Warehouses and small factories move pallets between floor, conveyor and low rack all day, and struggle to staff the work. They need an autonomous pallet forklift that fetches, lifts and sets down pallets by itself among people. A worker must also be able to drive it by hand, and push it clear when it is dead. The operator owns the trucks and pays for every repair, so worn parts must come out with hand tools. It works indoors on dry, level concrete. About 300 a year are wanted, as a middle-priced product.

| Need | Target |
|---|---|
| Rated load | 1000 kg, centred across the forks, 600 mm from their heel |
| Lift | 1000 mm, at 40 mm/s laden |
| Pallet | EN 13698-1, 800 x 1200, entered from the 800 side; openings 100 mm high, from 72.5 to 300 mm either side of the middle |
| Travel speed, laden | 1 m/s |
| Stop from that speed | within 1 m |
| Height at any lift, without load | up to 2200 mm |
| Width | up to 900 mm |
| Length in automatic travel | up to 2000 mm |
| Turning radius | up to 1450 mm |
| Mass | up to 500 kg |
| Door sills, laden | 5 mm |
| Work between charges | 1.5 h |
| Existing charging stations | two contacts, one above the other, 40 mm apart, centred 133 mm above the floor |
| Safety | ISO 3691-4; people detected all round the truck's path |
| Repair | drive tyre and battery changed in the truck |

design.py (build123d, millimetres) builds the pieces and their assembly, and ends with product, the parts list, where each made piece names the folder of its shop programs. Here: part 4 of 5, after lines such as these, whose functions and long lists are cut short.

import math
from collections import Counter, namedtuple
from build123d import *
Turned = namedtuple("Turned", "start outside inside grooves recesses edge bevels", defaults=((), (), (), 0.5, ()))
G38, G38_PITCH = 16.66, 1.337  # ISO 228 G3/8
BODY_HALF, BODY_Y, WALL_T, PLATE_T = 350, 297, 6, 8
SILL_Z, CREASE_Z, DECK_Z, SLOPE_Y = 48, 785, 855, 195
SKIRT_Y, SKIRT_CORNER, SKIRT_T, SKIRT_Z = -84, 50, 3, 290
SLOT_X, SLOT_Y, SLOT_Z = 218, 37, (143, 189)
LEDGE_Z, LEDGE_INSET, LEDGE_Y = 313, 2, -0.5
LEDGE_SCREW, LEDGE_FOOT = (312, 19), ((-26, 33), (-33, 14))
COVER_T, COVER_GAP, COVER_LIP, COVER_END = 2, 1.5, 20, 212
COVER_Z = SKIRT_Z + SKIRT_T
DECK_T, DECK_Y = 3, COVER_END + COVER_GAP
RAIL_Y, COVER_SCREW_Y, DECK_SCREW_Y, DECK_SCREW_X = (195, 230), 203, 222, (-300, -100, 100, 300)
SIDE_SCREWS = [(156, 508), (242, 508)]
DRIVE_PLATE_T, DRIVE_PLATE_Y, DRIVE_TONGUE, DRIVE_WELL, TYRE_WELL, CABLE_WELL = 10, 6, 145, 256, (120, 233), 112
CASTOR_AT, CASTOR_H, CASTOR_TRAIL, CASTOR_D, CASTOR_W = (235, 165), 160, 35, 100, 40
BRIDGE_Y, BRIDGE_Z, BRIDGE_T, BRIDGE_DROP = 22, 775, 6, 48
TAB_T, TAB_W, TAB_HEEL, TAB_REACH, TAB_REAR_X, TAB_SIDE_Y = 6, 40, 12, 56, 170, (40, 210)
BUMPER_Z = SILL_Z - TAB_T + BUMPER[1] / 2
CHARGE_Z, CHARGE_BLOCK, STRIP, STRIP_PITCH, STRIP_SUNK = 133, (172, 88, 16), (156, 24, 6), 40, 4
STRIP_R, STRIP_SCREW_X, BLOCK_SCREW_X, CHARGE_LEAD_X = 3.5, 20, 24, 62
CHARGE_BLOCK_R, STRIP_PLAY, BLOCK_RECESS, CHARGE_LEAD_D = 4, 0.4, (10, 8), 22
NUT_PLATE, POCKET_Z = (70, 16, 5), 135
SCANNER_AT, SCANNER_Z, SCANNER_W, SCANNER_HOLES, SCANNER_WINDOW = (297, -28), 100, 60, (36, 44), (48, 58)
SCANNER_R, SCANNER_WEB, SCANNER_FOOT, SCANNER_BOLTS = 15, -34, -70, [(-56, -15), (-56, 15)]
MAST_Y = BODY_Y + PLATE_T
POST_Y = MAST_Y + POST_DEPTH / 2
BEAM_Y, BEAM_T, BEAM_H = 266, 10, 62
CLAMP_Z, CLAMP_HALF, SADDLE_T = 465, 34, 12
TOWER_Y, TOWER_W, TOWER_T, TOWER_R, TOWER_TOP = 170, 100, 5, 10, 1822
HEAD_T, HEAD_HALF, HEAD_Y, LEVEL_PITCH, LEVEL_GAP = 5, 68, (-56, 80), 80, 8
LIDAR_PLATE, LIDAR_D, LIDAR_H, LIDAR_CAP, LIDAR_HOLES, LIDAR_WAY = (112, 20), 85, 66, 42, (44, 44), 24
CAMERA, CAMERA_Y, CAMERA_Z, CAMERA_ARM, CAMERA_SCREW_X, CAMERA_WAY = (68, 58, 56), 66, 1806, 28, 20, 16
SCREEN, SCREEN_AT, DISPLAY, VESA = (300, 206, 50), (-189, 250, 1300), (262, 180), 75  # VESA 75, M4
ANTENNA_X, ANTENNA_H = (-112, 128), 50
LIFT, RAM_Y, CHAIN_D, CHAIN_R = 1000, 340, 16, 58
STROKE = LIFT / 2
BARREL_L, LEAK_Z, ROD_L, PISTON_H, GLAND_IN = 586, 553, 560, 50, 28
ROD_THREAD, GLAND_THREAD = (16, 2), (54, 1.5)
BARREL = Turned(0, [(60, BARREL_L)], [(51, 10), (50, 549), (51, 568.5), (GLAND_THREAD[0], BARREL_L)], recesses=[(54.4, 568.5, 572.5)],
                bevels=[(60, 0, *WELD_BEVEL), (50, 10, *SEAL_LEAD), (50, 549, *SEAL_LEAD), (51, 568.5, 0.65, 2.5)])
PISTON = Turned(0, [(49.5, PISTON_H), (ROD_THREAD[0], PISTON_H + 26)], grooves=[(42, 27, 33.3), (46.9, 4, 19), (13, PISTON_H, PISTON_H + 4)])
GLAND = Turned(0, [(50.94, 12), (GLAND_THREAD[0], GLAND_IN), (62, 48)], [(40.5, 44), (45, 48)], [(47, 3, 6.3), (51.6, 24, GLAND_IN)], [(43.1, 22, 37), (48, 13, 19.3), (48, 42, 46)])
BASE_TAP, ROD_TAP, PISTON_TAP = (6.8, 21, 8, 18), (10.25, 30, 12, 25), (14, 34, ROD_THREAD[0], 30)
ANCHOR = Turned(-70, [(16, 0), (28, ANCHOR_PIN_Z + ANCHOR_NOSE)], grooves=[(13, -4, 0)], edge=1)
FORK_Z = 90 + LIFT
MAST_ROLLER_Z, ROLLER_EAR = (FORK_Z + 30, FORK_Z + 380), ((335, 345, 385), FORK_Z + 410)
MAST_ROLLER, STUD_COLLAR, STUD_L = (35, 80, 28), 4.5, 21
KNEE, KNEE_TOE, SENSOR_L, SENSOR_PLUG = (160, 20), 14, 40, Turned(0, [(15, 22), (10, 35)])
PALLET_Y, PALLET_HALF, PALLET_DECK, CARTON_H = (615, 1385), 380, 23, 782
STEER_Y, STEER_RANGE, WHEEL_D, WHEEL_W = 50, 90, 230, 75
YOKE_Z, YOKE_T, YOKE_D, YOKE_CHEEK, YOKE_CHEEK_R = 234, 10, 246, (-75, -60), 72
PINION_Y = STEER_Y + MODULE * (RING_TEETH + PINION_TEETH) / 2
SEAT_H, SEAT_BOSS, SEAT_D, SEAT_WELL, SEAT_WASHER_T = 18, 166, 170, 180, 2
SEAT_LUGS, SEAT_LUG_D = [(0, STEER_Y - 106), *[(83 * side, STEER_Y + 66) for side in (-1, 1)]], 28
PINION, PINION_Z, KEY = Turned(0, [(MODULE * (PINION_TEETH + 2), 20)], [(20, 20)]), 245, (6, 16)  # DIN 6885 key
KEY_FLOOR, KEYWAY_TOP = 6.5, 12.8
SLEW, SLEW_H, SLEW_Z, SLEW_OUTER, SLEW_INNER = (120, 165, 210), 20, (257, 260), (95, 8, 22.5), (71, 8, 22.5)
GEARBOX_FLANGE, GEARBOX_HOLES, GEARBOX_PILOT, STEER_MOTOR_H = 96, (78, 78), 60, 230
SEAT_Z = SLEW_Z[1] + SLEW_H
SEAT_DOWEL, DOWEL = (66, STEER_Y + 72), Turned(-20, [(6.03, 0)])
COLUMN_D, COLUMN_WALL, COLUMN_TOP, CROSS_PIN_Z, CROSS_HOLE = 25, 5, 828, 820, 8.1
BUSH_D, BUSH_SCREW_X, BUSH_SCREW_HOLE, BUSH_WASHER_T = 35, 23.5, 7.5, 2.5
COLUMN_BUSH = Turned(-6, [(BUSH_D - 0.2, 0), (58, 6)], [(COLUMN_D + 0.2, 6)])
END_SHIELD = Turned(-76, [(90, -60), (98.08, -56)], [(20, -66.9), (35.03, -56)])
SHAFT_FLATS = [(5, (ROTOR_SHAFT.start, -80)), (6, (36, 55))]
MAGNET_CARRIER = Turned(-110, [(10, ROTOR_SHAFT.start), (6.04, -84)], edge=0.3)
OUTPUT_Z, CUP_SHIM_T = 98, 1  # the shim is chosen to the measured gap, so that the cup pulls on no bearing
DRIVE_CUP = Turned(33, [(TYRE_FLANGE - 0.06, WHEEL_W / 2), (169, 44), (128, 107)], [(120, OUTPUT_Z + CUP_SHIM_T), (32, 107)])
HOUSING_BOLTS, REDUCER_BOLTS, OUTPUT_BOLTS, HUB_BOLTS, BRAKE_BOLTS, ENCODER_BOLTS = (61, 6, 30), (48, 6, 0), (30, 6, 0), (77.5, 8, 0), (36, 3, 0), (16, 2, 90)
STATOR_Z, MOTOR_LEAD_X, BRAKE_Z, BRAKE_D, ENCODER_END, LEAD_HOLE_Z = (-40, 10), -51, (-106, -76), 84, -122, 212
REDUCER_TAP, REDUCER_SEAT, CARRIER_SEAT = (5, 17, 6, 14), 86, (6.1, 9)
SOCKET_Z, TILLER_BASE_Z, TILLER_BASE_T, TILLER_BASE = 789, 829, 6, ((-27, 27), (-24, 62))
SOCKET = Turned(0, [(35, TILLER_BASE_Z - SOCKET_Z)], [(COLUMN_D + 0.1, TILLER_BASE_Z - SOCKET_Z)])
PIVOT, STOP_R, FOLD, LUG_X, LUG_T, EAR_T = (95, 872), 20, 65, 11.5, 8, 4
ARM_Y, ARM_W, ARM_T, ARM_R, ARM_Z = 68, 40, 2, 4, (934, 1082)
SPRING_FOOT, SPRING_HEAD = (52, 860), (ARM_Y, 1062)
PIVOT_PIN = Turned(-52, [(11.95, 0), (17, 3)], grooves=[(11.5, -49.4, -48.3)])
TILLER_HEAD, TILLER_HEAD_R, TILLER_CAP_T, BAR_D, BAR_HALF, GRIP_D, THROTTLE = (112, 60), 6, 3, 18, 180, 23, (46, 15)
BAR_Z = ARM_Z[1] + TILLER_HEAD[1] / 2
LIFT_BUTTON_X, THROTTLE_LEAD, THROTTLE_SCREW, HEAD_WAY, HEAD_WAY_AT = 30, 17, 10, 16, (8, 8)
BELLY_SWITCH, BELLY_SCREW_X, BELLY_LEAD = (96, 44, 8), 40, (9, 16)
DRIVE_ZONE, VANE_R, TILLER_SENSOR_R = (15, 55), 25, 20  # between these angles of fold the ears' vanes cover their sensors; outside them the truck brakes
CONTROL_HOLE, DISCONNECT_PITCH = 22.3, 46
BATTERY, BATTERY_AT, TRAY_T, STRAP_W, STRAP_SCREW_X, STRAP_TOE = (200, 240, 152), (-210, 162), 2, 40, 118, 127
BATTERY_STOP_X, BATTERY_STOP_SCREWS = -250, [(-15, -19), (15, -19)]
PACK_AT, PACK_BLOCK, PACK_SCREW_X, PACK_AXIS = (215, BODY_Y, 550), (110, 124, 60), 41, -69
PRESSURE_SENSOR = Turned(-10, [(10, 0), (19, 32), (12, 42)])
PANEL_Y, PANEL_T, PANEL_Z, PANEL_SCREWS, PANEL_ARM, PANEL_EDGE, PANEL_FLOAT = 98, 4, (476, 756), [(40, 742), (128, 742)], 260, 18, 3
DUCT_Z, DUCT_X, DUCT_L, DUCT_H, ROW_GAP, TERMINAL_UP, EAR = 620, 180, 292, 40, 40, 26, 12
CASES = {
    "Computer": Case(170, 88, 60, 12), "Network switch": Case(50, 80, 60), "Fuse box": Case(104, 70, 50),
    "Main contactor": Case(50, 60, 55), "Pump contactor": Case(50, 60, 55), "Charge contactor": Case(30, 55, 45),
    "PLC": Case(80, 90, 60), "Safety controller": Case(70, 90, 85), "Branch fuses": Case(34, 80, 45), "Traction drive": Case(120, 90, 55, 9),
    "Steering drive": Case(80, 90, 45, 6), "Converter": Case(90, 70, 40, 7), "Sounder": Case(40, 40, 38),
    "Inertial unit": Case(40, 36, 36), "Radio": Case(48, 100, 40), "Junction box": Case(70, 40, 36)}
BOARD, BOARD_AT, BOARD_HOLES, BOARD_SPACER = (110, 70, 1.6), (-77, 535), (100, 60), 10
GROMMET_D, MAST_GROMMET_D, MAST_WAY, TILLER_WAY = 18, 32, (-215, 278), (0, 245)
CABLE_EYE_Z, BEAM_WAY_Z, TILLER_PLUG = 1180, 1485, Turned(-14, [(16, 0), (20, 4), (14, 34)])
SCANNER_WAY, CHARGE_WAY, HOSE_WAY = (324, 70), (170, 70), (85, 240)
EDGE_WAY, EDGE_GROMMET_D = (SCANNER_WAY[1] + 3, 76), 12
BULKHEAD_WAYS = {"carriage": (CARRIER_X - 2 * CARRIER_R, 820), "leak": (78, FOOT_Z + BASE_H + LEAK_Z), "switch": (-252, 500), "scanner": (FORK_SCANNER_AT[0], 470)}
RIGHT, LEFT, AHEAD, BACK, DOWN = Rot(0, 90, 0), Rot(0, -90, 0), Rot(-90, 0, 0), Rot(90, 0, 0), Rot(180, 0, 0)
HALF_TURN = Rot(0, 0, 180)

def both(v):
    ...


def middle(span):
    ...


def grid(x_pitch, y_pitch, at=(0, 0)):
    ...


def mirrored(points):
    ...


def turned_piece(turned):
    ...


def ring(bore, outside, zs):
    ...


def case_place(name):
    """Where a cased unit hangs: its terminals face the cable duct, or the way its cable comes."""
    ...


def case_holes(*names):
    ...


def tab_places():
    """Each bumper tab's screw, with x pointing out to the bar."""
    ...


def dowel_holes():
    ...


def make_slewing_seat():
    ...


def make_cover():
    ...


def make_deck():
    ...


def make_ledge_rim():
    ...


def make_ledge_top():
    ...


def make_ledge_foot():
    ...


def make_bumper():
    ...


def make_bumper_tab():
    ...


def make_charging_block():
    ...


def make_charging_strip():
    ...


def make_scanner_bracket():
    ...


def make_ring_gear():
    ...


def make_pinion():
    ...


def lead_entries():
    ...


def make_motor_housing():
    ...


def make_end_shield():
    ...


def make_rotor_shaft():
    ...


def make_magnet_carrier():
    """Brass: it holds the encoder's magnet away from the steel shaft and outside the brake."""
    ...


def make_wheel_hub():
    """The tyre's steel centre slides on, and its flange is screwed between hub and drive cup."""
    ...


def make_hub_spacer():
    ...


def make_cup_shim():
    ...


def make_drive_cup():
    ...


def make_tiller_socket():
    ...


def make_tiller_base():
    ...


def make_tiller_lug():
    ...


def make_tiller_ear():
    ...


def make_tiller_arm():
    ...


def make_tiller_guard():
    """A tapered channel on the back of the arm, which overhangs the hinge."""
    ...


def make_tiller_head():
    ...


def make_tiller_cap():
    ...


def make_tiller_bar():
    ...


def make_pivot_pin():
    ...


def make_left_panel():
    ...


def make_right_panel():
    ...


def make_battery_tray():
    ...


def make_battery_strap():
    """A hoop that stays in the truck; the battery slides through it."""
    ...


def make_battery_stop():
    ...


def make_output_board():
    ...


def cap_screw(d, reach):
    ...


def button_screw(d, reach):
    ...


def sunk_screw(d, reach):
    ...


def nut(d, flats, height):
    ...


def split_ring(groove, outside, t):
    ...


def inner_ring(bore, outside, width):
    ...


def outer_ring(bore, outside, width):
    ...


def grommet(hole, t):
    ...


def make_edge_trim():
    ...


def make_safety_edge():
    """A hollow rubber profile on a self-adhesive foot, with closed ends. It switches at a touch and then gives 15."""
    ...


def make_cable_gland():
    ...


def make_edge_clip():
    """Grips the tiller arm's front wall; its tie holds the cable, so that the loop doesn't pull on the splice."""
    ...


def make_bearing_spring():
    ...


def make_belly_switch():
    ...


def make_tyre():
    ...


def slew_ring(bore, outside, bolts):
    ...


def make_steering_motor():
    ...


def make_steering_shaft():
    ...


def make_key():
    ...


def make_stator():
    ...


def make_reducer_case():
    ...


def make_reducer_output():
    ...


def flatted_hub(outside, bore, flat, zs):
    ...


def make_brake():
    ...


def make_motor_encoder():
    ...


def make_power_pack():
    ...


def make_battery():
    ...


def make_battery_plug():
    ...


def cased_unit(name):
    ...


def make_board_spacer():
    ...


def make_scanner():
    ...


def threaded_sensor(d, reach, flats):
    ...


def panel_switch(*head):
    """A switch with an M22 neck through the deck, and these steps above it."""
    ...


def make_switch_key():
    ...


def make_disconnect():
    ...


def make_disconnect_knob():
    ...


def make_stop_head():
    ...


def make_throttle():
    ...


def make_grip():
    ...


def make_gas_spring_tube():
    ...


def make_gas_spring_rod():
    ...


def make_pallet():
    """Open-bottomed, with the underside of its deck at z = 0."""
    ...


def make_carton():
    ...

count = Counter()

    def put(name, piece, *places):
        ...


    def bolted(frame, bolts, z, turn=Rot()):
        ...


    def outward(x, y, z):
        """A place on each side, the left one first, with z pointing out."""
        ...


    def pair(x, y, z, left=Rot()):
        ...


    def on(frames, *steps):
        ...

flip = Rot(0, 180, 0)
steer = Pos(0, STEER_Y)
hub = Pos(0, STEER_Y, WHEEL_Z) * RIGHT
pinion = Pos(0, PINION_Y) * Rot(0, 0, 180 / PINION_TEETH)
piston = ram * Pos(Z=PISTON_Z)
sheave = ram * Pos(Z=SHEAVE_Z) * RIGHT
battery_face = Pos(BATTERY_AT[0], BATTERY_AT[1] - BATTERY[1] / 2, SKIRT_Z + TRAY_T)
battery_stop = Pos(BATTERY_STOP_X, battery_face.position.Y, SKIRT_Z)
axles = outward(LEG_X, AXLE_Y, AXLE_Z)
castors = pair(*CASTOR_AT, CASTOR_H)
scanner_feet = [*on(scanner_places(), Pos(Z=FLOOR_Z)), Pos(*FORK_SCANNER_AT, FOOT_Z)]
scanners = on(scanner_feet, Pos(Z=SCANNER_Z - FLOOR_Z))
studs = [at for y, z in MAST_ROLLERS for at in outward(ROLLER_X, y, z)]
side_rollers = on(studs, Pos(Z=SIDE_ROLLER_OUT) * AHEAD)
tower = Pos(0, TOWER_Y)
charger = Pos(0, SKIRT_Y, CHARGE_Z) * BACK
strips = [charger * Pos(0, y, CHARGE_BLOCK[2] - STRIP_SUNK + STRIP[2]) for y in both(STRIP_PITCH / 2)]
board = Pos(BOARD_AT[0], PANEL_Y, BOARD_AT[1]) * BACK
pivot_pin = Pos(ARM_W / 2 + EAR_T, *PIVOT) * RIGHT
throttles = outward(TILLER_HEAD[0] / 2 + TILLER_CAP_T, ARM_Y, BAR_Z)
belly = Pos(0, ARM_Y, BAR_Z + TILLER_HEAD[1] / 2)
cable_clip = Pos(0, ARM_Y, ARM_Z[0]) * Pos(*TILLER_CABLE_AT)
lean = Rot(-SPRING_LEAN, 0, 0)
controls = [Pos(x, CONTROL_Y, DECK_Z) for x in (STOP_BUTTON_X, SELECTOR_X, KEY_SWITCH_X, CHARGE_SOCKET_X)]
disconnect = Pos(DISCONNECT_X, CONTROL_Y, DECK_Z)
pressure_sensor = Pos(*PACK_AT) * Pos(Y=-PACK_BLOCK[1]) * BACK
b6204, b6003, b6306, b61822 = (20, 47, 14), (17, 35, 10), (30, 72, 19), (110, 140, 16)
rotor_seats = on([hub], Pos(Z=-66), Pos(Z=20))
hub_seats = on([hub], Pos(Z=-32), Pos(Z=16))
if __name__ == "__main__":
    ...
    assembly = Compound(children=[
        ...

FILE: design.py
        *put("Bush washer", ring(4.3, 12, (0, BUSH_WASHER_T)), *pair(BUSH_SCREW_X, STEER_Y, BRIDGE_Z + COLUMN_BUSH.outside[-1][1])),  # Bush washer
        *put("Bush screw", cap_screw(4, 14), *pair(BUSH_SCREW_X, STEER_Y, BRIDGE_Z + COLUMN_BUSH.outside[-1][1] + BUSH_WASHER_T)),  # Bush screw
        *put("Ring gear", make_ring_gear(), steer * Pos(Z=YOKE_Z + YOKE_T)),  # Ring gear
        *put("Slewing ring outer", slew_ring(SLEW[1] + 0.1, SLEW[2], SLEW_OUTER), steer * Pos(Z=SLEW_Z[0])),  # Slewing ring outer
        *put("Slewing ring inner", slew_ring(SLEW[0], SLEW[1], SLEW_INNER), steer * Pos(Z=SLEW_Z[1])),  # Slewing ring inner
        *put("Yoke screw", button_screw(8, 40), *bolted(steer, SLEW_OUTER, YOKE_Z, DOWN)),  # Yoke screw
        *put("Steering dowel", turned_piece(DOWEL), *[Pos(*at, SKIRT_Z + 10) for at in dowel_holes()]),  # Steering dowel
        *put("Slewing seat", make_slewing_seat(), Pos(Z=SEAT_Z)),  # Slewing seat
        *put("Seat washer", ring(10.5, 20, (0, SEAT_WASHER_T)), *[Pos(*at, SEAT_Z + SEAT_H) for at in SEAT_LUGS]),  # Seat washer
        *put("Seat screw", button_screw(10, 20), *[Pos(*at, SEAT_Z + SEAT_H + SEAT_WASHER_T) for at in SEAT_LUGS]),  # Seat screw
        *put("Slewing screw", cap_screw(8, 35), *bolted(steer, SLEW_INNER, SEAT_Z + SEAT_H)),  # Slewing screw
        *put("Steering motor", make_steering_motor(), Pos(0, PINION_Y, SKIRT_Z)),  # Steering motor
        *put("Steering shaft", make_steering_shaft(), pinion * Pos(Z=SKIRT_Z)),  # Steering shaft
        *put("Steering motor screw", cap_screw(6, 20), *[Pos(*at, SKIRT_Z + 10) for at in grid(*GEARBOX_HOLES, (0, PINION_Y))]),  # Steering motor screw
        *put("Pinion", make_pinion(), pinion * Pos(Z=PINION_Z)),  # Pinion
        *put("Pinion key", make_key(), pinion * Pos(KEY_FLOOR, 0, PINION_Z + 2)),  # Pinion key
        *put("Pinion washer", ring(6.4, 26, (-2, 0)), pinion * Pos(Z=PINION_Z)),  # Pinion washer
        *put("Pinion screw", cap_screw(6, 16), pinion * Pos(Z=PINION_Z - 2) * DOWN),  # Pinion screw
        *put("Motor housing", make_motor_housing(), hub),  # Motor housing
        *put("Motor gland", make_cable_gland(), *[hub * at * Rot(0, 0, 90) for at in lead_entries()]),  # Motor gland
        *put("Housing screw", cap_screw(8, 25), *bolted(hub, HOUSING_BOLTS, YOKE_CHEEK[0], DOWN)),  # Housing screw
        *put("End shield", make_end_shield(), hub),  # End shield
        *put("Bearing spring", make_bearing_spring(), hub * Pos(Z=END_SHIELD.inside[0][1])),  # Bearing spring
        *put("Stator", make_stator(), hub),  # Stator
        *put("Rotor", ring(22, 54.6, (-35, 5)), hub),  # Rotor
        *put("Rotor shaft", make_rotor_shaft(), hub),  # Rotor shaft
        *put("Rotor bearing inner", inner_ring(*b6003), *rotor_seats),  # Rotor bearing inner
        *put("Rotor bearing outer", outer_ring(*b6003), *rotor_seats),  # Rotor bearing outer
        *put("Reducer case", make_reducer_case(), hub),  # Reducer case
        *put("Reducer input", flatted_hub(26, 14, SHAFT_FLATS[1][0], (36, 69.5)), hub),  # Reducer input
        *put("Reducer output", make_reducer_output(), hub),  # Reducer output
        *put("Reducer screw", cap_screw(6, 65), *bolted(hub, REDUCER_BOLTS, REDUCER_SEAT)),  # Reducer screw
        *put("Brake", make_brake(), hub),  # Brake
        *put("Brake disc", flatted_hub(58, 12, SHAFT_FLATS[0][0], (-90, -82)), hub),  # Brake disc
        *put("Brake screw", cap_screw(4, 40), *bolted(hub, BRAKE_BOLTS, BRAKE_Z[0], DOWN)),  # Brake screw
        *put("Magnet carrier", make_magnet_carrier(), hub),  # Magnet carrier
        *put("Encoder magnet", turned_piece(Turned(0, [(6, 3)], edge=0.2)), hub * Pos(Z=MAGNET_CARRIER.start - 1)),  # Encoder magnet
        *put("Motor encoder", make_motor_encoder(), hub),  # Motor encoder
        *put("Motor encoder screw", cap_screw(3, 25), *bolted(hub, ENCODER_BOLTS, ENCODER_END, DOWN)),  # Motor encoder screw
        *put("Wheel hub", make_wheel_hub(), hub),  # Wheel hub
        *put("Tyre", make_tyre(), hub),  # Tyre
        *put("Hub seal", ring(120, 135, (-39.5, -32.5)), hub),  # Hub seal
        *put("Hub bearing inner", inner_ring(*b61822), *hub_seats),  # Hub bearing inner
        *put("Hub bearing outer", outer_ring(*b61822), *hub_seats),  # Hub bearing outer
        *put("Hub spacer", make_hub_spacer(), hub),  # Hub spacer
        *put("Cup shim", make_cup_shim(), hub * Pos(Z=OUTPUT_Z)),  # Cup shim
        *put("Drive cup", make_drive_cup(), hub),  # Drive cup
        *put("Hub screw", cap_screw(6, 25), *bolted(hub, HUB_BOLTS, DRIVE_CUP.outside[-2][1])),  # Hub screw
        *put("Cup screw", button_screw(8, 20), *bolted(hub, OUTPUT_BOLTS, DRIVE_CUP.outside[-1][1])),  # Cup screw
        *put("Tiller socket", make_tiller_socket(), steer * Pos(Z=SOCKET_Z)),  # Tiller socket
        *put("Tiller screw", button_screw(8, 35), steer * Pos(SOCKET.outside[0][0] / 2, 0, CROSS_PIN_Z) * RIGHT),  # Tiller screw
        *put("Tiller base", make_tiller_base(), steer * Pos(Z=TILLER_BASE_Z)),  # Tiller base
        *put("Tiller lug", make_tiller_lug(), *pair(LUG_X + LUG_T / 2, *PIVOT)),  # Tiller lug
        *put("Tiller ear", make_tiller_ear(), *pair((ARM_W + EAR_T) / 2, *PIVOT)),  # Tiller ear
        *put("Tiller arm", make_tiller_arm(), Pos(0, ARM_Y, ARM_Z[0])),  # Tiller arm
        *put("Tiller guard", make_tiller_guard(), Pos(0, ARM_Y - ARM_W / 2, ARM_Z[0] + ARM_T)),  # Tiller guard
        *put("Tiller head", make_tiller_head(), Pos(0, ARM_Y, BAR_Z)),  # Tiller head
        *put("Tiller cap", make_tiller_cap(), *pair(TILLER_HEAD[0] / 2, ARM_Y, BAR_Z, HALF_TURN)),  # Tiller cap
        *put("Tiller bar", make_tiller_bar(), Pos(0, ARM_Y, BAR_Z) * RIGHT),  # Tiller bar
        *put("Throttle", make_throttle(), *throttles),  # Throttle
        *put("Throttle screw", turned_piece(Turned(-THROTTLE_SCREW, [(4, 0)])), *on(throttles, Pos(0, BAR_D / 2 + THROTTLE_SCREW, THROTTLE[1] / 2) * AHEAD)),  # Throttle screw
        *put("Grip", make_grip(), *outward(BAR_HALF, ARM_Y, BAR_Z)),  # Grip
        *put("Lift button", threaded_sensor(12, 14, 14), *on(pair(LIFT_BUTTON_X, ARM_Y + TILLER_HEAD[1] / 2, BAR_Z + THROTTLE_LEAD), AHEAD)),  # Lift button
        *put("Belly switch", make_belly_switch(), belly),  # Belly switch
        *put("Belly switch screw", cap_screw(4, 8), *on([belly], *pair(BELLY_SCREW_X, 0, 3))),  # Belly switch screw
        *put("Tiller sensor", threaded_sensor(8, LUG_T - 0.5, 13), *on(outward(LUG_X, PIVOT[0] + TILLER_SENSOR_R, PIVOT[1]), DOWN)),  # Tiller sensor
        *put("Pivot pin", make_pivot_pin(), pivot_pin),  # Pivot pin
        *put("Pivot circlip", split_ring(11.5, 17, 1), pivot_pin * Pos(Z=PIVOT_PIN.grooves[0][1] + 0.05)),  # Pivot circlip
        *put("Tiller stop pin", ring(5, 8, both(25)), Pos(0, PIVOT[0] - STOP_R, PIVOT[1]) * RIGHT),  # Tiller stop pin
        *put("Gas spring tube", make_gas_spring_tube(), Pos(0, *SPRING_HEAD) * lean),  # Gas spring tube
        *put("Gas spring rod", make_gas_spring_rod(), Pos(0, *SPRING_FOOT) * lean),  # Gas spring rod
        *put("Spring foot pin", ring(3.6, 6, both(18)), Pos(0, *SPRING_FOOT) * RIGHT),  # Spring foot pin
        *put("Spring head pin", ring(3.6, 6, both(20)), Pos(0, *SPRING_HEAD) * RIGHT),  # Spring head pin
        *put("Power pack", make_power_pack(), Pos(*PACK_AT)),  # Power pack
        *put("Pressure sensor", turned_piece(PRESSURE_SENSOR), pressure_sensor),  # Pressure sensor
        *put("Power pack screw", button_screw(10, 25), *[Pos(PACK_AT[0] + x, MAST_Y, PACK_AT[2]) * AHEAD for x in both(PACK_SCREW_X)]),  # Power pack screw
        *put("Battery tray", make_battery_tray(), Pos(*BATTERY_AT, SKIRT_Z)),  # Battery tray
        *put("Battery", make_battery(), Pos(*BATTERY_AT, SKIRT_Z + TRAY_T)),  # Battery
        *put("Battery plug", make_battery_plug(), battery_face),  # Battery plug
        *put("Battery stop", make_battery_stop(), battery_stop),  # Battery stop
        *put("Battery stop screw", cap_screw(6, 12), *[battery_stop * Pos(*at, SKIRT_T) for at in BATTERY_STOP_SCREWS]),  # Battery stop screw
        *put("Battery strap", make_battery_strap(), Pos(*BATTERY_AT, SKIRT_Z + TRAY_T)),  # Battery strap
        *put("Strap screw", cap_screw(6, 12), *on([Pos(*BATTERY_AT, SKIRT_Z + 2 * TRAY_T)], *pair(STRAP_SCREW_X, 0, 0))),  # Strap screw
        *put("Left panel", make_left_panel(), Pos(Y=PANEL_Y)),  # Left panel
        *put("Right panel", make_right_panel(), Pos(Y=PANEL_Y)),  # Right panel
        *put("Panel screw", button_screw(6, 10), *[Pos(x, PANEL_Y, z) * BACK for x, z in mirrored(PANEL_SCREWS)]),  # Panel screw
        *put("Side screw", sunk_screw(4, 12), *[place for at in SIDE_SCREWS for place in outward(BODY_HALF, *at)]),  # Side screw
        *put("Edge trim", make_edge_trim(), *on(pair(DUCT_X, PANEL_Y, DUCT_Z), BACK)),  # Edge trim
        *put("Computer", cased_unit("Computer"), case_place("Computer")),  # Computer
        *put("Network switch", cased_unit("Network switch"), case_place("Network switch")),  # Network switch
        *put("Fuse box", cased_unit("Fuse box"), case_place("Fuse box")),  # Fuse box
        *put("Main contactor", cased_unit("Main contactor"), case_place("Main contactor")),  # Main contactor
        *put("Pump contactor", cased_unit("Pump contactor"), case_place("Pump contactor")),  # Pump contactor
        *put("Charge contactor", cased_unit("Charge contactor"), case_place("Charge contactor")),  # Charge contactor
        *put("PLC", cased_unit("PLC"), case_place("PLC")),  # PLC
        *put("Safety controller", cased_unit("Safety controller"), case_place("Safety controller")),  # Safety controller
        *put("Branch fuses", cased_unit("Branch fuses"), case_place("Branch fuses")),  # Branch fuses
        *put("Traction drive", cased_unit("Traction drive"), case_place("Traction drive")),  # Traction drive
        *put("Steering drive", cased_unit("Steering drive"), case_place("Steering drive")),  # Steering drive
        *put("Converter", cased_unit("Converter"), case_place("Converter")),  # Converter
        *put("Sounder", cased_unit("Sounder"), case_place("Sounder")),  # Sounder
        *put("Inertial unit", cased_unit("Inertial unit"), case_place("Inertial unit")),  # Inertial unit
        *put("Radio", cased_unit("Radio"), case_place("Radio")),  # Radio
        *put("Junction box", cased_unit("Junction box"), case_place("Junction box")),  # Junction box
        *put("Case screw", cap_screw(4, 8), *on(case_holes(*CASES), Pos(Z=3))),  # Case screw
        *put("Output board", make_output_board(), board * Pos(Z=BOARD_SPACER)),  # Output board
        *put("Board spacer", make_board_spacer(), *[board * Pos(*at) for at in grid(*BOARD_HOLES)]),  # Board spacer
        *put("Board screw", cap_screw(3, 6), *[board * Pos(*at, BOARD_SPACER + BOARD[2]) for at in grid(*BOARD_HOLES)]),  # Board screw
        *put("Scanner bracket", make_scanner_bracket(), *scanner_feet),  # Scanner bracket
        *put("Scanner bracket screw", cap_screw(6, 10), *on(scanner_feet, *[Pos(*at, SKIRT_T) for at in SCANNER_BOLTS])),  # Scanner bracket screw
        *put("Scanner", make_scanner(), *scanners),  # Scanner
        *put("Scanner screw", cap_screw(4, 10), *on(scanners, *[Pos(*at, -SKIRT_T) * DOWN for at in grid(*SCANNER_HOLES)])),  # Scanner screw
        *put("Charging block", make_charging_block(), charger),  # Charging block
        *put("Charging block screw", cap_screw(5, 16), *on([charger], *pair(BLOCK_SCREW_X, 0, CHARGE_BLOCK[2] - BLOCK_RECESS[1]))),  # Charging block screw
        *put("Charging strip", make_charging_strip(), *strips),  # Charging strip
        *put("Strip screw", sunk_screw(5, 16), *on(strips, *pair(STRIP_SCREW_X, 0, 0))),  # Strip screw
        *put("Ledge rim", make_ledge_rim(), Pos(Z=SKIRT_Z)),  # Ledge rim
        *put("Ledge top", make_ledge_top(), Pos(Z=LEDGE_Z)),  # Ledge top
        *put("Ledge foot", make_ledge_foot(), *pair(*LEDGE_SCREW, SKIRT_Z + SKIRT_T / 2, flip)),  # Ledge foot
        *put("Ledge screw", cap_screw(6, 12), *pair(*LEDGE_SCREW, COVER_Z)),  # Ledge screw
        *put("Cover", make_cover(), Pos()),  # Cover

        *put("Cover screw", button_screw(6, 10), *[Pos(x, COVER_SCREW_Y, DECK_Z - DECK_T + COVER_T) for x in DECK_SCREW_X]),  # Cover screw
        *put("Deck", make_deck(), Pos(Z=DECK_Z)),  # Deck
        *put("Deck screw", button_screw(6, 12), *[Pos(x, DECK_SCREW_Y, DECK_Z) for x in DECK_SCREW_X]),  # Deck screw
        *put("Stop button", panel_switch((28, 3)), controls[0]),  # Stop button
        *put("Stop button head", make_stop_head(), controls[0] * Pos(Z=3)),  # Stop button head
        *put("Mode selector", panel_switch((29, 20)), controls[1]),  # Mode selector
        *put("Selector knob", turned_piece(Turned(0, [(23, 19)], edge=1)), controls[1] * Pos(Z=20)),  # Selector knob
        *put("Key switch", panel_switch((29, 14), (21, 26)), controls[2]),  # Key switch
        *put("Switch key", make_switch_key(), controls[2] * Pos(Z=26)),  # Switch key
        *put("Charging socket", panel_switch((28, 3)), controls[3]),  # Charging socket
        *put("Panel nut", nut(22, 26, 5), *on(controls, Pos(Z=-DECK_T) * DOWN)),  # Panel nut
        *put("Disconnect", make_disconnect(), disconnect * Pos(Z=-DECK_T)),  # Disconnect
        *put("Disconnect knob", make_disconnect_knob(), disconnect * Pos(Z=16)),  # Disconnect knob
        *put("Disconnect screw", button_screw(5, 10), *on([disconnect], *pair(DISCONNECT_PITCH / 2, 0, 0))),  # Disconnect screw
        *put("Mast grommet", grommet(MAST_GROMMET_D, DECK_T), Pos(*MAST_WAY, DECK_Z), Pos(*MAST_WAY, CABLE_EYE_Z)),  # Mast grommet
        *put("Tiller connector", turned_piece(TILLER_PLUG), Pos(*TILLER_WAY, DECK_Z)),  # Tiller connector
        *put("Connector nut", nut(16, 20, 4), Pos(*TILLER_WAY, DECK_Z - DECK_T) * DOWN),  # Connector nut
        *put("Pocket grommet", grommet(GROMMET_D, SKIRT_T), *on(pair(SCANNER_WAY[0], SLOT_Y, POCKET_Z), BACK)),  # Pocket grommet
        *put("Charging grommet", grommet(GROMMET_D, SKIRT_T), *[charger * Pos(CHARGE_LEAD_X, y) for y in both(STRIP_PITCH / 2)]),  # Charging grommet
        *put("Beam grommet", grommet(GROMMET_D, BEAM_T), Pos(0, BEAM_Y + BEAM_T, BEAM_WAY_Z) * AHEAD),  # Beam grommet
        *put("Handle grommet", grommet(HEAD_WAY, ARM_T), Pos(0, ARM_Y, ARM_Z[1] + ARM_T) * Pos(*HEAD_WAY_AT)),  # Handle grommet
        *put("Tiller cable clip", make_edge_clip(), cable_clip),  # Tiller cable clip
        *put("Lidar grommet", grommet(LIDAR_WAY, HEAD_T), tower * Pos(Z=TOWER_TOP + HEAD_T)),  # Lidar grommet
        *put("Camera grommet", grommet(CAMERA_WAY, TOWER_T), Pos(0, TOWER_Y - TOWER_W / 2, CAMERA_Z) * BACK),  # Camera grommet
        *put("Scanner grommet", grommet(GROMMET_D, DRIVE_PLATE_T), *pair(*SCANNER_WAY, SKIRT_Z)),  # Scanner grommet
        *put("Large grommet", grommet(MAST_GROMMET_D, DRIVE_PLATE_T), Pos(*CHARGE_WAY, SKIRT_Z), Pos(*HOSE_WAY, SKIRT_Z)),  # Large grommet
        *put("Bulkhead grommet", grommet(GROMMET_D, PLATE_T), *[Pos(x, MAST_Y, z) * AHEAD for x, z in BULKHEAD_WAYS.values()]),  # Bulkhead grommet
        *put("Bumper", make_bumper(), Pos(Z=BUMPER_Z)),  # Bumper
        *put("Bumper tab", make_bumper_tab(), *on(tab_places(), Pos(Z=SILL_Z))),  # Bumper tab
        *put("Bumper screw", button_screw(6, 12), *on(tab_places(), Pos(Z=SILL_Z - TAB_T) * DOWN)),  # Bumper screw
        *put("Safety edge", make_safety_edge(), Pos(Z=BUMPER_Z)),  # Safety edge
        *put("Edge grommet", grommet(EDGE_GROMMET_D, WALL_T), Pos(-BODY_HALF, *EDGE_WAY) * LEFT),  # Edge grommet
        *put("Pallet", make_pallet(), Pos(0, middle(PALLET_Y), FORK_Z)),  # Pallet
        *put("Carton", make_carton(), Pos(0, middle(PALLET_Y), FORK_Z + PALLET_DECK)),  # Carton
    ])

    def every(*names):
        """All copies of these pieces; a name with its number is that copy."""
        return [copy for name in names for copy in ([f"{name}-{k + 1}" for k in range(count[name])] if name in count else [name])]

    def thread(d, pitch, start, end, male=False, place=Pos()):
        return {"male": male, "d": d, "pitch": pitch, "from": list((place * Pos(Z=start)).position), "to": list((place * Pos(Z=end)).position)}

    def tapped(d, depth, places):
        pitch = {3: 0.5, 4: 0.7, 5: 0.8, 6: 1, 8: 1.25, 10: 1.5, G38: G38_PITCH}[d]
        return [thread(d, pitch, 0, -depth, place=at) for at in places]

    def made(material, finish, *names):
        return {name: {"folder": name.lower().replace(" ", "_"), "material": material, "finish": finish} for name in names}

    def bought(what, *names, **facts):
        return {name: {"bought": what, **facts} for name in names}

    def unit(what, name, grams, finish="black plastic", **facts):
        return bought(what, name, grams=grams, finish=finish, **facts)

    black, orange, red, dark = "#1d1d1f paint", "#f0500f paint", "#e0242a plastic", "blackened steel"
    nbr, epdm = (dict(material=f"rubber {kind}", finish="black rubber") for kind in ("NBR", "EPDM"))
    steel, dark_steel = (dict(material="steel", finish=finish) for finish in ("steel", dark))
    # The castors give way on a ramp's crest or a sill, so that the drive wheel keeps its grip; their buffers catch the truck when it heels.
    castor = "sprung swivel castor 100 x 40, polyurethane, 400 kg, 250 N preload, 150 N/mm for 7 mm, then 800 N/mm on its buffer, 9 mm travel"
    reducer = "planetary reducer 36:1, 116 flange output, 300 N m peak"
    brake, gas_spring = "spring-applied brake 24 V 20 W, 4.5 N m, with two hand-release screws", "gas spring 6/15, 250 N"
    hub_motor, slewing = "frameless servo motor 48 V 900 W, 3200 rpm", "four-point slewing ring bearing 120 x 210 x 23, sealed"
    steering, lidar = "servo motor 48 V 400 W with absolute encoder and planetary gearbox 40:1", "navigation lidar 24 V 6 W, 60 m"
    stop_button, selector, key_switch, screen_unit = "emergency stop button 22 mm, 2 NC, 24 V", "selector switch with reset 22 mm, 24 V", "key switch 22 mm, 24 V", "touch screen 12 inch with WLAN, 24 V 12 W"
    battery = "LiFePO4 battery 48 V 30 Ah with protection (BMS) and charge counter on CAN, thermistor, 125 A fuse, charge port with 40 A fuse, and keyed plug"
    isolator = "battery disconnect switch 48 V 125 A with mushroom knob"
    mast_roller, tip_sensor = "combined mast bearing 35 x 80 x 28 with weld-in stud and adjustable side roller", "photoelectric sensor M18, 24 V, with keyed M12 plug"
    pieces = {
        **made("structural steel S355", black, "Bulkhead", "Base plate", "Castor plate", "Drive plate", "Anchor block", "Leg", "Foot plate", "Saddle", "Left post", "Right post", "Mast pad",
               "Packer", "Wheel rib", "Ram base", "Barrel", "Crosshead", "Sheave cheek", "Lower cross tube", "Upper cross tube", "Carriage cheek", "Shaft lug", "Roller plate", "Upright",
               "Chain lug", "Fork knee", "Fork blade", "Fork shank", "Fork heel", "Stop block", "Yoke plate", "Yoke cheek", "Column", "Stop lug",
               "Fork rib", "Left fork rib", "Left fork knee", "Bridge", "Steering stop", "Camera bracket", "Screen bracket", "Bumper", "Bumper tab"),
        **made("mild steel S235", black, "Left wall", "Right wall", "Skirt", "Chain tunnel", "Deck rail", "Left wheel cheek", "Right wheel cheek", "Detector plate", "Fork nose",
               "Fork sleeve", "Top beam", "Tower shelf", "Gusset", "Tower", "Head plate", "Tiller socket", "Tiller base", "Tiller lug", "Tiller ear",
               "Tiller arm", "Tiller guard", "Tiller head", "Tiller cap", "Tiller bar", "Scanner bracket", "Ledge rim", "Ledge top", "Ledge foot", "Deck", "Carrier lug", "Carrier arm",
               "Nut plate", "Scanner pocket", "Gear case wall", "Gear case floor", "Cable eye", "Fork conduit", "Hatch", "Hatch jamb", "Tower foot", "Beam tab"),
        **made("steel DC01", orange, "Cover"),
        **made("mild steel S235", "zinc steel", "Left panel", "Right panel"), **made("galvanised steel DX51D", "zinc steel", "Battery stop", "Battery tray", "Battery strap"),
        **made("galvanised steel DX51D", "zinc steel", "Castor shim", "Beam shim", "Cup shim"), **made("brass C360", "brass", "Magnet carrier"),
        **made("steel C45", dark, "Axle spacer", "Load axle", "Piston", "Gland", "Sheave", "Sheave pin", "Motor housing", "Rotor shaft", "Wheel hub", "Hub spacer", "Pivot pin"),
        **made("alloy steel 42CrMo4", dark, "Chain anchor", "Fork shaft", "Ring gear", "Pinion"),
        **made("hardened shaft steel", dark, "Rod"), **made("structural steel S355", dark, "Slewing seat"),
        **made("aluminium 6061-T6", black, "Lidar plate"), **made("aluminium 6061-T6", "anodised aluminium", "End shield", "Drive cup"),
        **made("acetal (POM)", "black plastic", "Charging block", "Column bush"),
        **made("copper", "copper", "Charging strip"),
        **made("FR4", "green", "Output board"),
        **unit("polyurethane load roller 74 x 96 on a steel core", "Load roller", 1100, "black rubber", material="steel"),
        **unit("polyurethane bolt-on tyre 230 x 75 on a flanged steel centre", "Tyre", 3500, "#3a2a22 plastic", material="steel"),
        **unit(castor, "Castor top", 550, "zinc steel"), **unit(castor, "Castor fork", 650, "zinc steel"), **unit(castor, "Castor wheel", 900),
        **bought("BEARING 6204", "Roller bearing inner", "Roller bearing outer"),
        **bought("BEARING 6003", "Rotor bearing inner", "Rotor bearing outer"),
        **bought("ball bearing 6306-2RS", "Sheave bearing inner", "Sheave bearing outer", **steel),
        **bought("ball bearing 61822-2RS", "Hub bearing inner", "Hub bearing outer", **steel),
        **bought(mast_roller, "Mast roller inner", material="structural steel S355", finish=dark),
        **bought(mast_roller, "Mast roller outer", "Side roller", **dark_steel),
        **unit("end bracket of energy chain 16 x 22, R45", "Energy chain end", 12),
        **bought("ball bearing disc spring 34.6 x 22.4 x 0.5", "Bearing spring", flexible=True, material="spring steel", finish=dark),
        **bought("hardened dowel pin 6 x 20, 0.03 oversize", "Steering dowel", **steel), **bought("heavy washer 4.3 x 12 x 2.5", "Bush washer", **steel),
        **bought(slewing, "Slewing ring outer", threads=tapped(8, SLEW_H, bolted(Pos(), SLEW_OUTER, SLEW_H)), **steel),
        **bought(slewing, "Slewing ring inner", threads=tapped(8, SLEW_H, bolted(Pos(), SLEW_INNER, SLEW_H)), **steel),
        **bought("circlip DIN 471 20 x 1.2", "Axle circlip", material="spring steel", finish=dark),
        **bought("circlip DIN 471 30 x 1.5", "Sheave circlip", "Shaft circlip", flexible=True, material="spring steel", finish=dark),
        **bought("circlip DIN 471 12 x 1", "Pivot circlip", flexible=True, material="spring steel", finish=dark),
        **bought("piston seal 50 x 42 x 5.5", "Piston seal", **nbr), **bought("rod seal 40 x 48 x 5.5", "Rod seal", **nbr),
        **bought("wiper seal 40 x 48 x 4/7", "Wiper", **nbr), **bought("ORING 47x2.5", "Gland O ring", **nbr), **bought("radial lip seal 120 x 135 x 7", "Hub seal", **nbr),
        **bought("split guide ring 50 x 1.55 x 15, bronze-filled", "Piston guide ring", flexible=True, material="PTFE", finish="grey plastic"),
        **bought("split guide ring 40 x 1.55 x 15, bronze-filled", "Rod guide ring", flexible=True, material="PTFE", finish="grey plastic"),
        **bought("U-bolt M8 for 60 tube", "U bolt", threads=[thread(8, 1.25, BODY_Y - RAM_Y - 12, -25, True, Pos(X=x) * AHEAD) for x in both(CLAMP_HALF)], **steel),
        **bought("hose fitting G3/8 with hose-burst valve", "Pressure fitting", threads=[thread(G38, G38_PITCH, 0, -11, True)], **steel),
        **bought("push-in hose fitting M5", "Leak fitting", threads=[thread(5, 0.8, 0, -4, True)], material="brass", finish="brass"),
        **bought("shim washer DIN 988 30 x 42 x 2", "Sheave shim", **dark_steel),
        **bought("end link of leaf chain BL544", "Chain end link", **dark_steel), **bought("hardened anchor pin for leaf chain BL544", "Chain pin", **dark_steel),
        **bought("DIN6799 5", "Chain pin clip", flexible=True, finish=dark),
        **bought("eye screw M6", "Wire eye", threads=[thread(6, 1, 0, -12, True)], **steel),
        # Each levelling screw sets a corner of the lidar plate, 2 up or down; one nut locks it in the head plate, and the other clamps the lidar plate to its head.
        **bought("ISO4035 M5", "Levelling nut", "Levelling lock nut", finish=dark),
        **bought("parallel key DIN 6885 B 6 x 6 x 16", "Pinion key", **steel), **bought("end washer 6.4 x 26 x 2", "Pinion washer", **steel),
        **bought("spring pin ISO 8752 8 x 50", "Tiller stop pin", **dark_steel),
        **bought("spring pin ISO 8752 6 x 36", "Spring foot pin", **dark_steel), **bought("spring pin ISO 8752 6 x 40", "Spring head pin", **dark_steel),
        **unit(gas_spring, "Gas spring tube", 90, black), **unit(gas_spring, "Gas spring rod", 40, "chrome"),
        **unit(steering, "Steering motor", 4300, black), **unit(steering, "Steering shaft", 450, "steel", threads=tapped(6, 18, [Pos(Z=PINION_Z - SKIRT_Z) * DOWN])),
        **unit(hub_motor, "Stator", 1600, "copper", material="steel"), **unit(hub_motor, "Rotor", 600, **steel),
        **unit(reducer, "Reducer case", 3300, **dark_steel),
        **unit(reducer, "Reducer input", 100, **steel), **unit(reducer, "Reducer output", 1200, threads=tapped(8, 15, bolted(Pos(), OUTPUT_BOLTS, OUTPUT_Z)), **steel),
        **unit(brake, "Brake", 900, threads=tapped(3, 10, bolted(Pos(), ENCODER_BOLTS, BRAKE_Z[0], DOWN)), **steel), **unit(brake, "Brake disc", 100, **steel),
        **unit("two-channel magnetic safety encoder 5 V, 17 bit", "Motor encoder", 40), **bought("MAGNET 6x3", "Encoder magnet"),
        **unit("hydraulic power pack 48 V 800 W, 2.7 L/min, 13 MPa relief, check and lowering valves, 4 L/min lowering flow regulator, with oil", "Power pack", 14000, "dark grey paint",
               threads=tapped(10, 20, on(pair(PACK_SCREW_X, 0, 0), AHEAD)) + tapped(G38, 16, [Pos(-PACK_BLOCK[0] / 2, HOSE_WAY[1] - BODY_Y, -10) * LEFT]) + tapped(5, 8, [Pos(-PACK_BLOCK[0] / 2, -25, 18) * LEFT])
               + [thread(10, 1, 0, -12, place=Pos(Y=-PACK_BLOCK[1]) * BACK)]),
        **unit("pressure sensor M10 x 1, 25 MPa, 24 V", "Pressure sensor", 55, "steel", threads=[thread(10, 1, 0, PRESSURE_SENSOR.start, True)]),
        **unit(battery, "Battery", 16000, "#27508f paint"), **unit(battery, "Battery plug", 80, "grey plastic"),
        **unit("industrial computer 24 V 30 W", "Computer", 1300, "aluminium"), **unit("Ethernet switch 24 V 4 W", "Network switch", 250, "grey paint"),
        **unit("fuse box 48 V, fuses 100 A and 10 A, with minus rail", "Fuse box", 450), **unit("fuse block 48 V, fuses 50 A, 30 A and 15 A", "Branch fuses", 120),
        **unit("contactor 48 V 125 A with precharge circuit and mirror contact, coil 24 V 6 W", "Main contactor", 400), **unit("contactor 48 V 100 A with mirror contact, coil 24 V 6 W", "Pump contactor", 400),
        **unit("contactor 48 V 50 A, coil 24 V 4 W", "Charge contactor", 150),
        **unit("vehicle PLC 24 V 5 W with CAN", "PLC", 400, "light grey plastic"), **unit("safety controller 24 V 6 W, 10 two-channel inputs, speed and contactor monitors, 4 safe outputs of 3 A", "Safety controller", 450, "yellow plastic"),
        **unit("servo drive 48 V 25 A, 70 A peak, with safe torque off", "Traction drive", 800, "aluminium"),
        **unit("servo drive 48 V 12 A, 35 A peak, with safe torque off", "Steering drive", 450, "aluminium"),
        **unit("DC converter 48 V to 24 V 8 A", "Converter", 450, "aluminium"), **unit("sounder 24 V 2 W", "Sounder", 60),
        **unit("inertial sensor unit 5 V", "Inertial unit", 70, "aluminium"), **unit("radio receiver 24 V 2 W", "Radio", 250),
        **unit("sensor junction box 24 V with Ethernet", "Junction box", 150),
        **unit(lidar, "Lidar", 380, threads=tapped(4, 12, [Pos(*at) * DOWN for at in grid(*LIDAR_HOLES)])), **unit(lidar, "Lidar window", 120, red),
        **unit("safety laser scanner 24 V 4 W, 8 m, PL d, with switched fields", "Scanner", 250, threads=tapped(4, 9, [Pos(*at) * DOWN for at in grid(*SCANNER_HOLES)])),
        **unit("3D obstacle camera 24 V 5 W", "Obstacle camera", 280, threads=tapped(5, 10, outward(CAMERA[0] / 2, 0, 0))),
        **unit("3D pallet camera 24 V 6 W, IP65", "Pallet camera", 220, threads=tapped(4, 8, on(pair(CAMERA_SCREW_X, 0, 0), DOWN))),
        **unit("vision processor 24 V 8 W", "Vision unit", 420, black, threads=tapped(4, 8, on(pair(CAMERA_SCREW_X, 0, 0), DOWN))),
        **unit("draw-wire encoder 24 V, 1500 mm", "Height encoder", 600),
        **unit(tip_sensor, "Fork tip sensor", 50, threads=[thread(18, 1, 0, -SENSOR_L, True)]), **unit(tip_sensor, "Fork tip plug", 12),
        **unit("photoelectric sensor M18, 24 V", "Pallet detector", 50, threads=[thread(18, 1, 0, -SENSOR_L, True)]),
        **unit("inductive sensor M8, 24 V", "Home sensor", 10, "steel", threads=[thread(8, 1, 0, -BRIDGE_T, True)]),
        **unit("inductive sensor M8, 24 V", "Tiller sensor", 10, threads=[thread(8, 1, 0, 0.5 - LUG_T, True)]),
        **unit("belly switch pad 24 V, two channels", "Belly switch", 45), **unit("bonded strain-gauge torque sensor with amplifier, 24 V", "Torque sensor", 15),
        **unit("inductive proximity sensor 24 V, 8 mm range", "End switch", 60, "#3f78b5 plastic"),
        **unit(screen_unit, "Screen", 2200, black, threads=tapped(4, 9, [Pos(*at) * DOWN for at in grid(VESA, VESA)]) + tapped(6, 8, [Pos(x, SCREEN[1] / 2, SCREEN[2] / 2) * AHEAD for x in ANTENNA_X])),
        **unit(screen_unit, "Screen glass", 240, "#16365c plastic"),
        **unit(screen_unit, "Antenna", 8, threads=[thread(6, 1, 0, -6, True)]),
        **unit(stop_button, "Stop button", 40, threads=[thread(22, 1, 0, -16, True)]), **unit(stop_button, "Stop button head", 12, red),
        **unit(selector, "Mode selector", 45, "chrome", threads=[thread(22, 1, 0, -16, True)]), **unit(selector, "Selector knob", 8),
        **unit(key_switch, "Key switch", 60, "chrome", threads=[thread(22, 1, 0, -16, True)]), **unit(key_switch, "Switch key", 8, "chrome"),
        **unit("keyed panel socket M16 with its plug, 19 poles", "Tiller connector", 35, threads=[thread(16, 1, 0, TILLER_PLUG.start, True)]),
        **unit("keyed charging socket 22 mm with cap, 2 poles, 48 V 20 A", "Charging socket", 30, threads=[thread(22, 1, 0, -16, True)]),
        **unit("panel nut M16 x 1", "Connector nut", 3, threads=[thread(16, 1, 0, 4)]), **unit("panel nut M22 x 1", "Panel nut", 4, threads=[thread(22, 1, 0, 5)]),
        **unit(isolator, "Disconnect", 330, threads=tapped(5, 10, pair(DISCONNECT_PITCH / 2, 0, 0)) + [thread(8, 1.25, DECK_T + 16, DECK_T + 30, True)]),
        **unit(isolator, "Disconnect knob", 50, red, threads=tapped(8, 17, [DOWN])),
        **unit("thumb throttle 5 V for an 18 bar", "Throttle", 35, threads=tapped(4, 14, [Pos(0, THROTTLE[0] / 2, THROTTLE[1] / 2) * AHEAD])),
        **bought("ISO4026 M4x10", "Throttle screw", finish=dark), **unit("push button M12, 24 V", "Lift button", 8, threads=[thread(12, 0.75, 0, -14, True)]),
        **bought("handlebar grip 18", "Grip", **epdm), **bought("pressure-sensitive safety edge 28 x 20, 24 V, 8.2 kOhm, ISO 13856-2", "Safety edge", **epdm),
        # The grommets are slit: a lead's plug goes through the bare hole, and the grommet follows.
        **bought("strain-relief grommet 52 x 14 x 12, five leads", "Yoke grommet", **epdm), **bought("grommet 36 x 16 x 15, two leads", "Cheek grommet", **epdm), **bought("grommet 12 x 6", "Edge grommet", **epdm),
        **bought("grommet 32 x 3", "Mast grommet", **epdm), **bought("grommet 18 x 3", "Pocket grommet", "Charging grommet", **epdm), **bought("grommet 18 x 10", "Scanner grommet", "Beam grommet", **epdm),
        **bought("oval blind grommet 46 x 20 x 3", "Skirt cap", **epdm), **bought("GLAND M12", "Motor gland"),
        **bought("grommet 32 x 10", "Large grommet", **epdm), **bought("grommet 18 x 8", "Bulkhead grommet", **epdm), **bought("grommet strip for 4 sheet", "Edge trim", **epdm),
        **bought("hexagon spacer M3 x 10", "Board spacer", material="brass", finish="brass", threads=[thread(3, 0.5, 0, -5, True), *tapped(3, 7, [Pos(Z=BOARD_SPACER)])]),
        **bought("grommet 16 x 2", "Handle grommet", **epdm), **bought("grommet 24 x 5", "Lidar grommet", **epdm), **bought("grommet 16 x 5", "Camera grommet", **epdm),
        **unit("edge clip with cable tie, for 1 to 3 sheet", "Tiller cable clip", 1),
        **bought("ISO4032 M8", "U bolt nut"), **bought("ISO4032 M16", "Anchor nut", finish=dark), **bought("ISO4035 M16", "Anchor lock nut", finish=dark),
        **bought("ISO10642 M4x12", "Side screw", finish=dark),
        **bought("ISO10642 M5x16", "Strip screw", finish=dark),
        **bought("ISO10642 M8x35", "Ram screw", finish=dark),
        **bought("ISO10642 M10x22", "Beam screw", finish=dark),
        **bought("ISO4762 M3x6", "Board screw", finish=dark),
        **bought("ISO4762 M3x25", "Motor encoder screw", finish=dark),
        **bought("ISO4762 M4x8", "Case screw", "Belly switch screw", finish=dark),
        **bought("ISO4762 M4x10", "Pallet camera screw", "Vision unit screw", "Scanner screw", finish=dark),
        **bought("ISO4762 M4x12", "Screen screw", finish=dark),
        **bought("ISO4762 M4x14", "Bush screw", finish=dark),
        **bought("ISO4762 M4x20", "Energy chain screw", finish=dark),
        **bought("ISO4762 M4x25", "End switch screw", finish=dark),
        **bought("ISO4762 M4x30", "Lidar screw", finish=dark),
        **bought("ISO4762 M4x40", "Height encoder screw", "Brake screw", finish=dark),
        **bought("ISO4762 M5x16", "Charging block screw", finish=dark),
        **bought("ISO4762 M6x10", "Scanner bracket screw", finish=dark),
        **bought("ISO4762 M6x12", "Battery stop screw", "Strap screw", "Ledge screw", finish=dark),
        **bought("ISO4762 M6x16", "Screen bracket screw", "Pinion screw", finish=dark),
        **bought("ISO4762 M6x20", "Steering motor screw", finish=dark),
        **bought("ISO4762 M6x25", "Hub screw", finish=dark),
        **bought("ISO4762 M6x65", "Reducer screw", finish=dark),
        **bought("ISO4762 M8x20", "Castor screw", finish=dark),
        **bought("ISO4762 M8x18", "Shelf screw", finish=dark),
        **bought("ISO4762 M8x25", "Housing screw", finish=dark),
        **bought("ISO4762 M12x30", "Crosshead screw", finish=dark),
        **bought("ISO7380 M5x10", "Camera bracket screw", "Disconnect screw", "Hatch screw", finish=dark),
        **bought("ISO7380 M5x12", "Camera screw", finish=dark),
        **bought("ISO7380 M5x35", "Levelling screw", finish=dark),
        **bought("ISO7380 M6x10", "Panel screw", "Cover screw", finish=dark),
        **bought("ISO7380 M6x12", "Deck screw", "Bumper screw", finish=dark),
        **bought("ISO7380 M6x16", "Tower screw", finish=dark),
        **bought("ISO7380 M8x20", "Cup screw", finish=dark),
        **bought("ISO7380 M8x35", "Tiller screw", finish=dark),
        **bought("ISO7380 M8x40", "Yoke screw", finish=dark),
        **bought("ISO4762 M8x35", "Slewing screw", finish=dark),
        **bought("ISO7380 M10x25", "Power pack screw", finish=dark),
        **bought("ISO7380 M10x20", "Seat screw", finish=dark), **bought("ISO7089 M10", "Seat washer"),
        **unit("wooden pallet", "Pallet", 8000, "#c9a877 paint", material="pine", prop=True), **bought("carton", "Carton", finish="#c4a673 paint", material="card", prop=True),
    }
    pieces["Strip screw"]["finish"] = "brass"
    pieces["Rod"]["threads"] = [thread(*ROD_THREAD, 0, PISTON_TAP[-1])]
    pieces["Chain anchor"]["threads"] = [thread(16, 2, ANCHOR.start, ANCHOR.grooves[0][1], True)]
    pieces["Piston"]["threads"] = [thread(*ROD_THREAD, PISTON.grooves[-1][2], PISTON.outside[-1][1], True)]
    pieces["Gland"]["threads"] = [thread(*GLAND_THREAD, GLAND.outside[0][1], GLAND.grooves[1][1], True)]
    pieces["Barrel"]["threads"] = [thread(*GLAND_THREAD, BARREL.recesses[0][2], BARREL_L)]

    bodies = {
        "frame": [],
        "steering": every("Yoke plate", "Yoke cheek", "Column", "Stop lug", "Ring gear", "Slewing ring outer", "Yoke screw", "Motor housing", "Motor gland", "Housing screw", "End shield", "Stator",
                          "Rotor bearing outer", "Reducer case", "Reducer screw", "Brake", "Brake screw", "Motor encoder", "Motor encoder screw", "Hub bearing inner", "Hub spacer",
                          "Tiller socket", "Tiller screw", "Tiller base", "Tiller lug", "Pivot pin", "Pivot circlip", "Tiller stop pin", "Spring foot pin", "Tiller sensor", "Torque sensor", "Yoke grommet", "Cheek grommet", "Bearing spring"),
        "drive wheel": every("Wheel hub", "Cup shim", "Tyre", "Hub seal", "Hub bearing outer", "Drive cup", "Hub screw", "Cup screw", "Reducer output"),
        "rotor": every("Rotor shaft", "Rotor", "Rotor bearing inner", "Reducer input", "Brake disc", "Magnet carrier", "Encoder magnet"),
        "pinion": every("Steering shaft", "Pinion", "Pinion key", "Pinion washer", "Pinion screw"),
        "tiller": every("Tiller arm", "Tiller guard", "Tiller ear", "Tiller head", "Tiller cap", "Tiller bar", "Throttle", "Throttle screw", "Grip", "Lift button", "Belly switch", "Belly switch screw", "Handle grommet", "Tiller cable clip", "Spring head pin"),
        "gas spring rod": every("Gas spring rod"),
        "gas spring tube": every("Gas spring tube"),
        "ram": every("Rod", "Piston", "Piston seal", "Piston guide ring", "Crosshead", "Crosshead screw", "Sheave cheek", "Sheave bearing inner", "Sheave shim", "Sheave pin", "Sheave circlip"),
        "sheave": every("Sheave", "Sheave bearing outer"),
        "carriage": every("Lower cross tube", "Upper cross tube", "Carriage cheek", "Shaft lug", "Roller plate", "Upright", "Chain lug", "Detector plate", "Mast roller inner",
                          "Fork knee", "Left fork knee", "Fork rib", "Left fork rib",
                          "Fork tip plug", "Fork conduit", "Fork blade", "Fork shank", "Fork heel", "Fork nose", "Fork tip sensor", "Fork shaft", "Fork sleeve", "Shaft circlip",
                          "Pallet detector", "Pallet camera", "Pallet camera screw", "Height encoder", "Height encoder screw", "Junction box", *every("Case screw")[-2:],
                          "Vision unit", "Vision unit screw", "Carrier arm", "Energy chain end-2", "Energy chain screw-3", "Energy chain screw-4",
                          "Chain anchor-2", "Anchor nut-2", "Anchor lock nut-2", "Chain end link-2", "Chain pin-2", "Chain pin clip-2", "Pallet", "Carton"),
    }

    def joint(name, kind, parent, child, at, axis=(1, 0, 0), **more):
        return {"name": name, "type": kind, "on": parent, "moves": child, "at": list(at), "axis": list(axis), **more}

    up = (0, 0, 1)
    joints = [
        joint("steer", "hinge", "frame", "steering", (0, STEER_Y, SLEW_Z[1] + SLEW_H / 2), up, range=both(STEER_RANGE)),
        joint("steering pinion", "hinge", "frame", "pinion", (0, PINION_Y, SKIRT_Z), up),
        joint("traction", "hinge", "steering", "drive wheel", hub.position),
        joint("traction rotor", "hinge", "steering", "rotor", hub.position),
        joint("lift", "slide", "frame", "carriage", (0, POST_Y, middle(MAST_ROLLER_Z)), up, range=(-LIFT, 0)),
        joint("ram", "slide", "frame", "ram", piston.position, up, range=(-STROKE, 0)),
        joint("sheave", "hinge", "ram", "sheave", sheave.position),
        # The hand holds it down and the gas spring raises it: folded, 7.4 N m against 3 of weight.
        joint("tiller", "hinge", "steering", "tiller", (0, *PIVOT), range=(0, FOLD), holds_by="hand"),
        joint("gas spring foot", "hinge", "steering", "gas spring rod", (0, *SPRING_FOOT)),
        joint("gas spring", "slide", "gas spring rod", "gas spring tube", (0, *SPRING_HEAD), (lean * Pos(Z=1)).position),
    ]
    for k, side in enumerate(("left", "right")):
        bodies[f"{side} load roller"] = [f"Load roller-{k + 1}", *every("Roller bearing outer")[2 * k:2 * k + 2]]
        bodies[f"{side} castor fork"], bodies[f"{side} castor wheel"] = [f"Castor fork-{k + 1}"], [f"Castor wheel-{k + 1}"]
        joints += [joint(f"{side} load roller", "hinge", "frame", f"{side} load roller", axles[k].position),
                   joint(f"{side} castor swivel", "hinge", "frame", f"{side} castor fork", castors[k].position, up),
                   joint(f"{side} castor wheel", "hinge", f"{side} castor fork", f"{side} castor wheel", castors[k].position + (0, CASTOR_TRAIL, CASTOR_D / 2 - CASTOR_H))]
    for k, (stud, side_roller) in enumerate(zip(studs, side_rollers), 1):
        bodies[f"mast roller {k}"], bodies[f"side roller {k}"] = [f"Mast roller outer-{k}"], [f"Side roller-{k}"]
        joints += [joint(f"mast roller {k}", "hinge", "carriage", f"mast roller {k}", (stud * Pos(Z=STUD_COLLAR + MAST_ROLLER[2] / 2)).position),
                   joint(f"side roller {k}", "hinge", "carriage", f"side roller {k}", side_roller.position, (0, 1, 0))]

    def joined(how, first, *others):
        return [[a, b, how] for a in every(first) for b in every(*others)]

    def in_turn(how, first, *others):
        """Each copy of the first piece is joined to its own share of the others."""
        return [[every(first)[k * count[first] // count[other]], copy, how] for other in others for k, copy in enumerate(every(other))]

    # Welds are MAG, laid before painting. Screws, nuts and the piston's stud take thread locker; the chain anchors have lock nuts.
    # Each roller stud takes a 5 fillet all round behind its plate (65 MPa at rated load); its bearing is taken off for welding and painting.
    # The bevels of fork ribs and knees are welded through to the blade and filled; each knee's toe is built up to its outline and ground smooth.
    # The skirt is welded to the drive plate from below, since the ledge stands on top of that seam. The gear case's seams stop 25 short of the gearbox's seat.
    joins = [
        *joined("weld", "Bulkhead", "Base plate", "Left wall", "Right wall", "Castor plate", "Drive plate", "Anchor block", "Chain tunnel", "Leg", "Foot plate", "Saddle", "Left post", "Right post", "Carrier lug"),
        *joined("weld", "Left wall", "Base plate", "Castor plate-1", "Drive plate", "Skirt", "Bridge", "Deck rail"),
        *joined("weld", "Right wall", "Base plate", "Castor plate-2", "Drive plate", "Skirt", "Bridge", "Deck rail"),
        *joined("weld", "Gear case wall", "Drive plate", "Gear case floor"), *joined("weld", "Scanner pocket", "Base plate", "Skirt"), *joined("weld", "Bridge", "Steering stop"),
        *joined("weld", "Skirt", "Base plate", "Drive plate", "Hatch jamb"), *joined("weld", "Hatch", "Nut plate"), *joined("weld", "Chain tunnel", "Anchor block"), *joined("weld", "Foot plate", "Leg"),
        *joined("weld", "Left post", "Leg-1", "Mast pad", "Cable eye"), *joined("weld", "Right post", "Leg-2"), *in_turn("weld", "Leg", "Packer"),
        *[[f"{side} wheel cheek-{k + 1}", f"Packer-{2 * k + n}", "weld"] for k in range(2) for n, side in enumerate(("Left", "Right"), 1)],
        *in_turn("weld", "Left wheel cheek", "Right wheel cheek", "Wheel rib"), *in_turn("weld", "Right wheel cheek", "Wheel rib"),
        *joined("weld", "Ram base", "Barrel"), *joined("weld", "Crosshead", "Sheave cheek"),
        *joined("weld", "Lower cross tube", "Carriage cheek", "Roller plate", "Upright", "Chain lug", "Detector plate"),
        *joined("weld", "Upper cross tube", "Carriage cheek", "Roller plate", "Upright", "Shaft lug", "Carrier arm"),
        *[[plate, stud, "weld"] for plate, stud in zip(2 * every("Roller plate"), every("Mast roller inner"))],
        *[join for name in ("Fork blade", "Fork shank", "Fork heel") for join in in_turn("weld", name, "Fork knee", "Left fork knee")],
        *in_turn("weld", "Fork blade", "Fork shank", "Fork heel", "Fork nose", "Fork rib", "Left fork rib", "Fork conduit"), *in_turn("weld", "Fork heel", "Fork shank", "Fork rib", "Left fork rib"),
        *joined("weld", "Top beam", "Stop block", "Beam tab"), *joined("weld", "Tower shelf", "Gusset"), *joined("weld", "Tower", "Tower foot", "Head plate"),
        *joined("weld", "Yoke plate", "Yoke cheek", "Column"), *joined("weld", "Column", "Stop lug"),
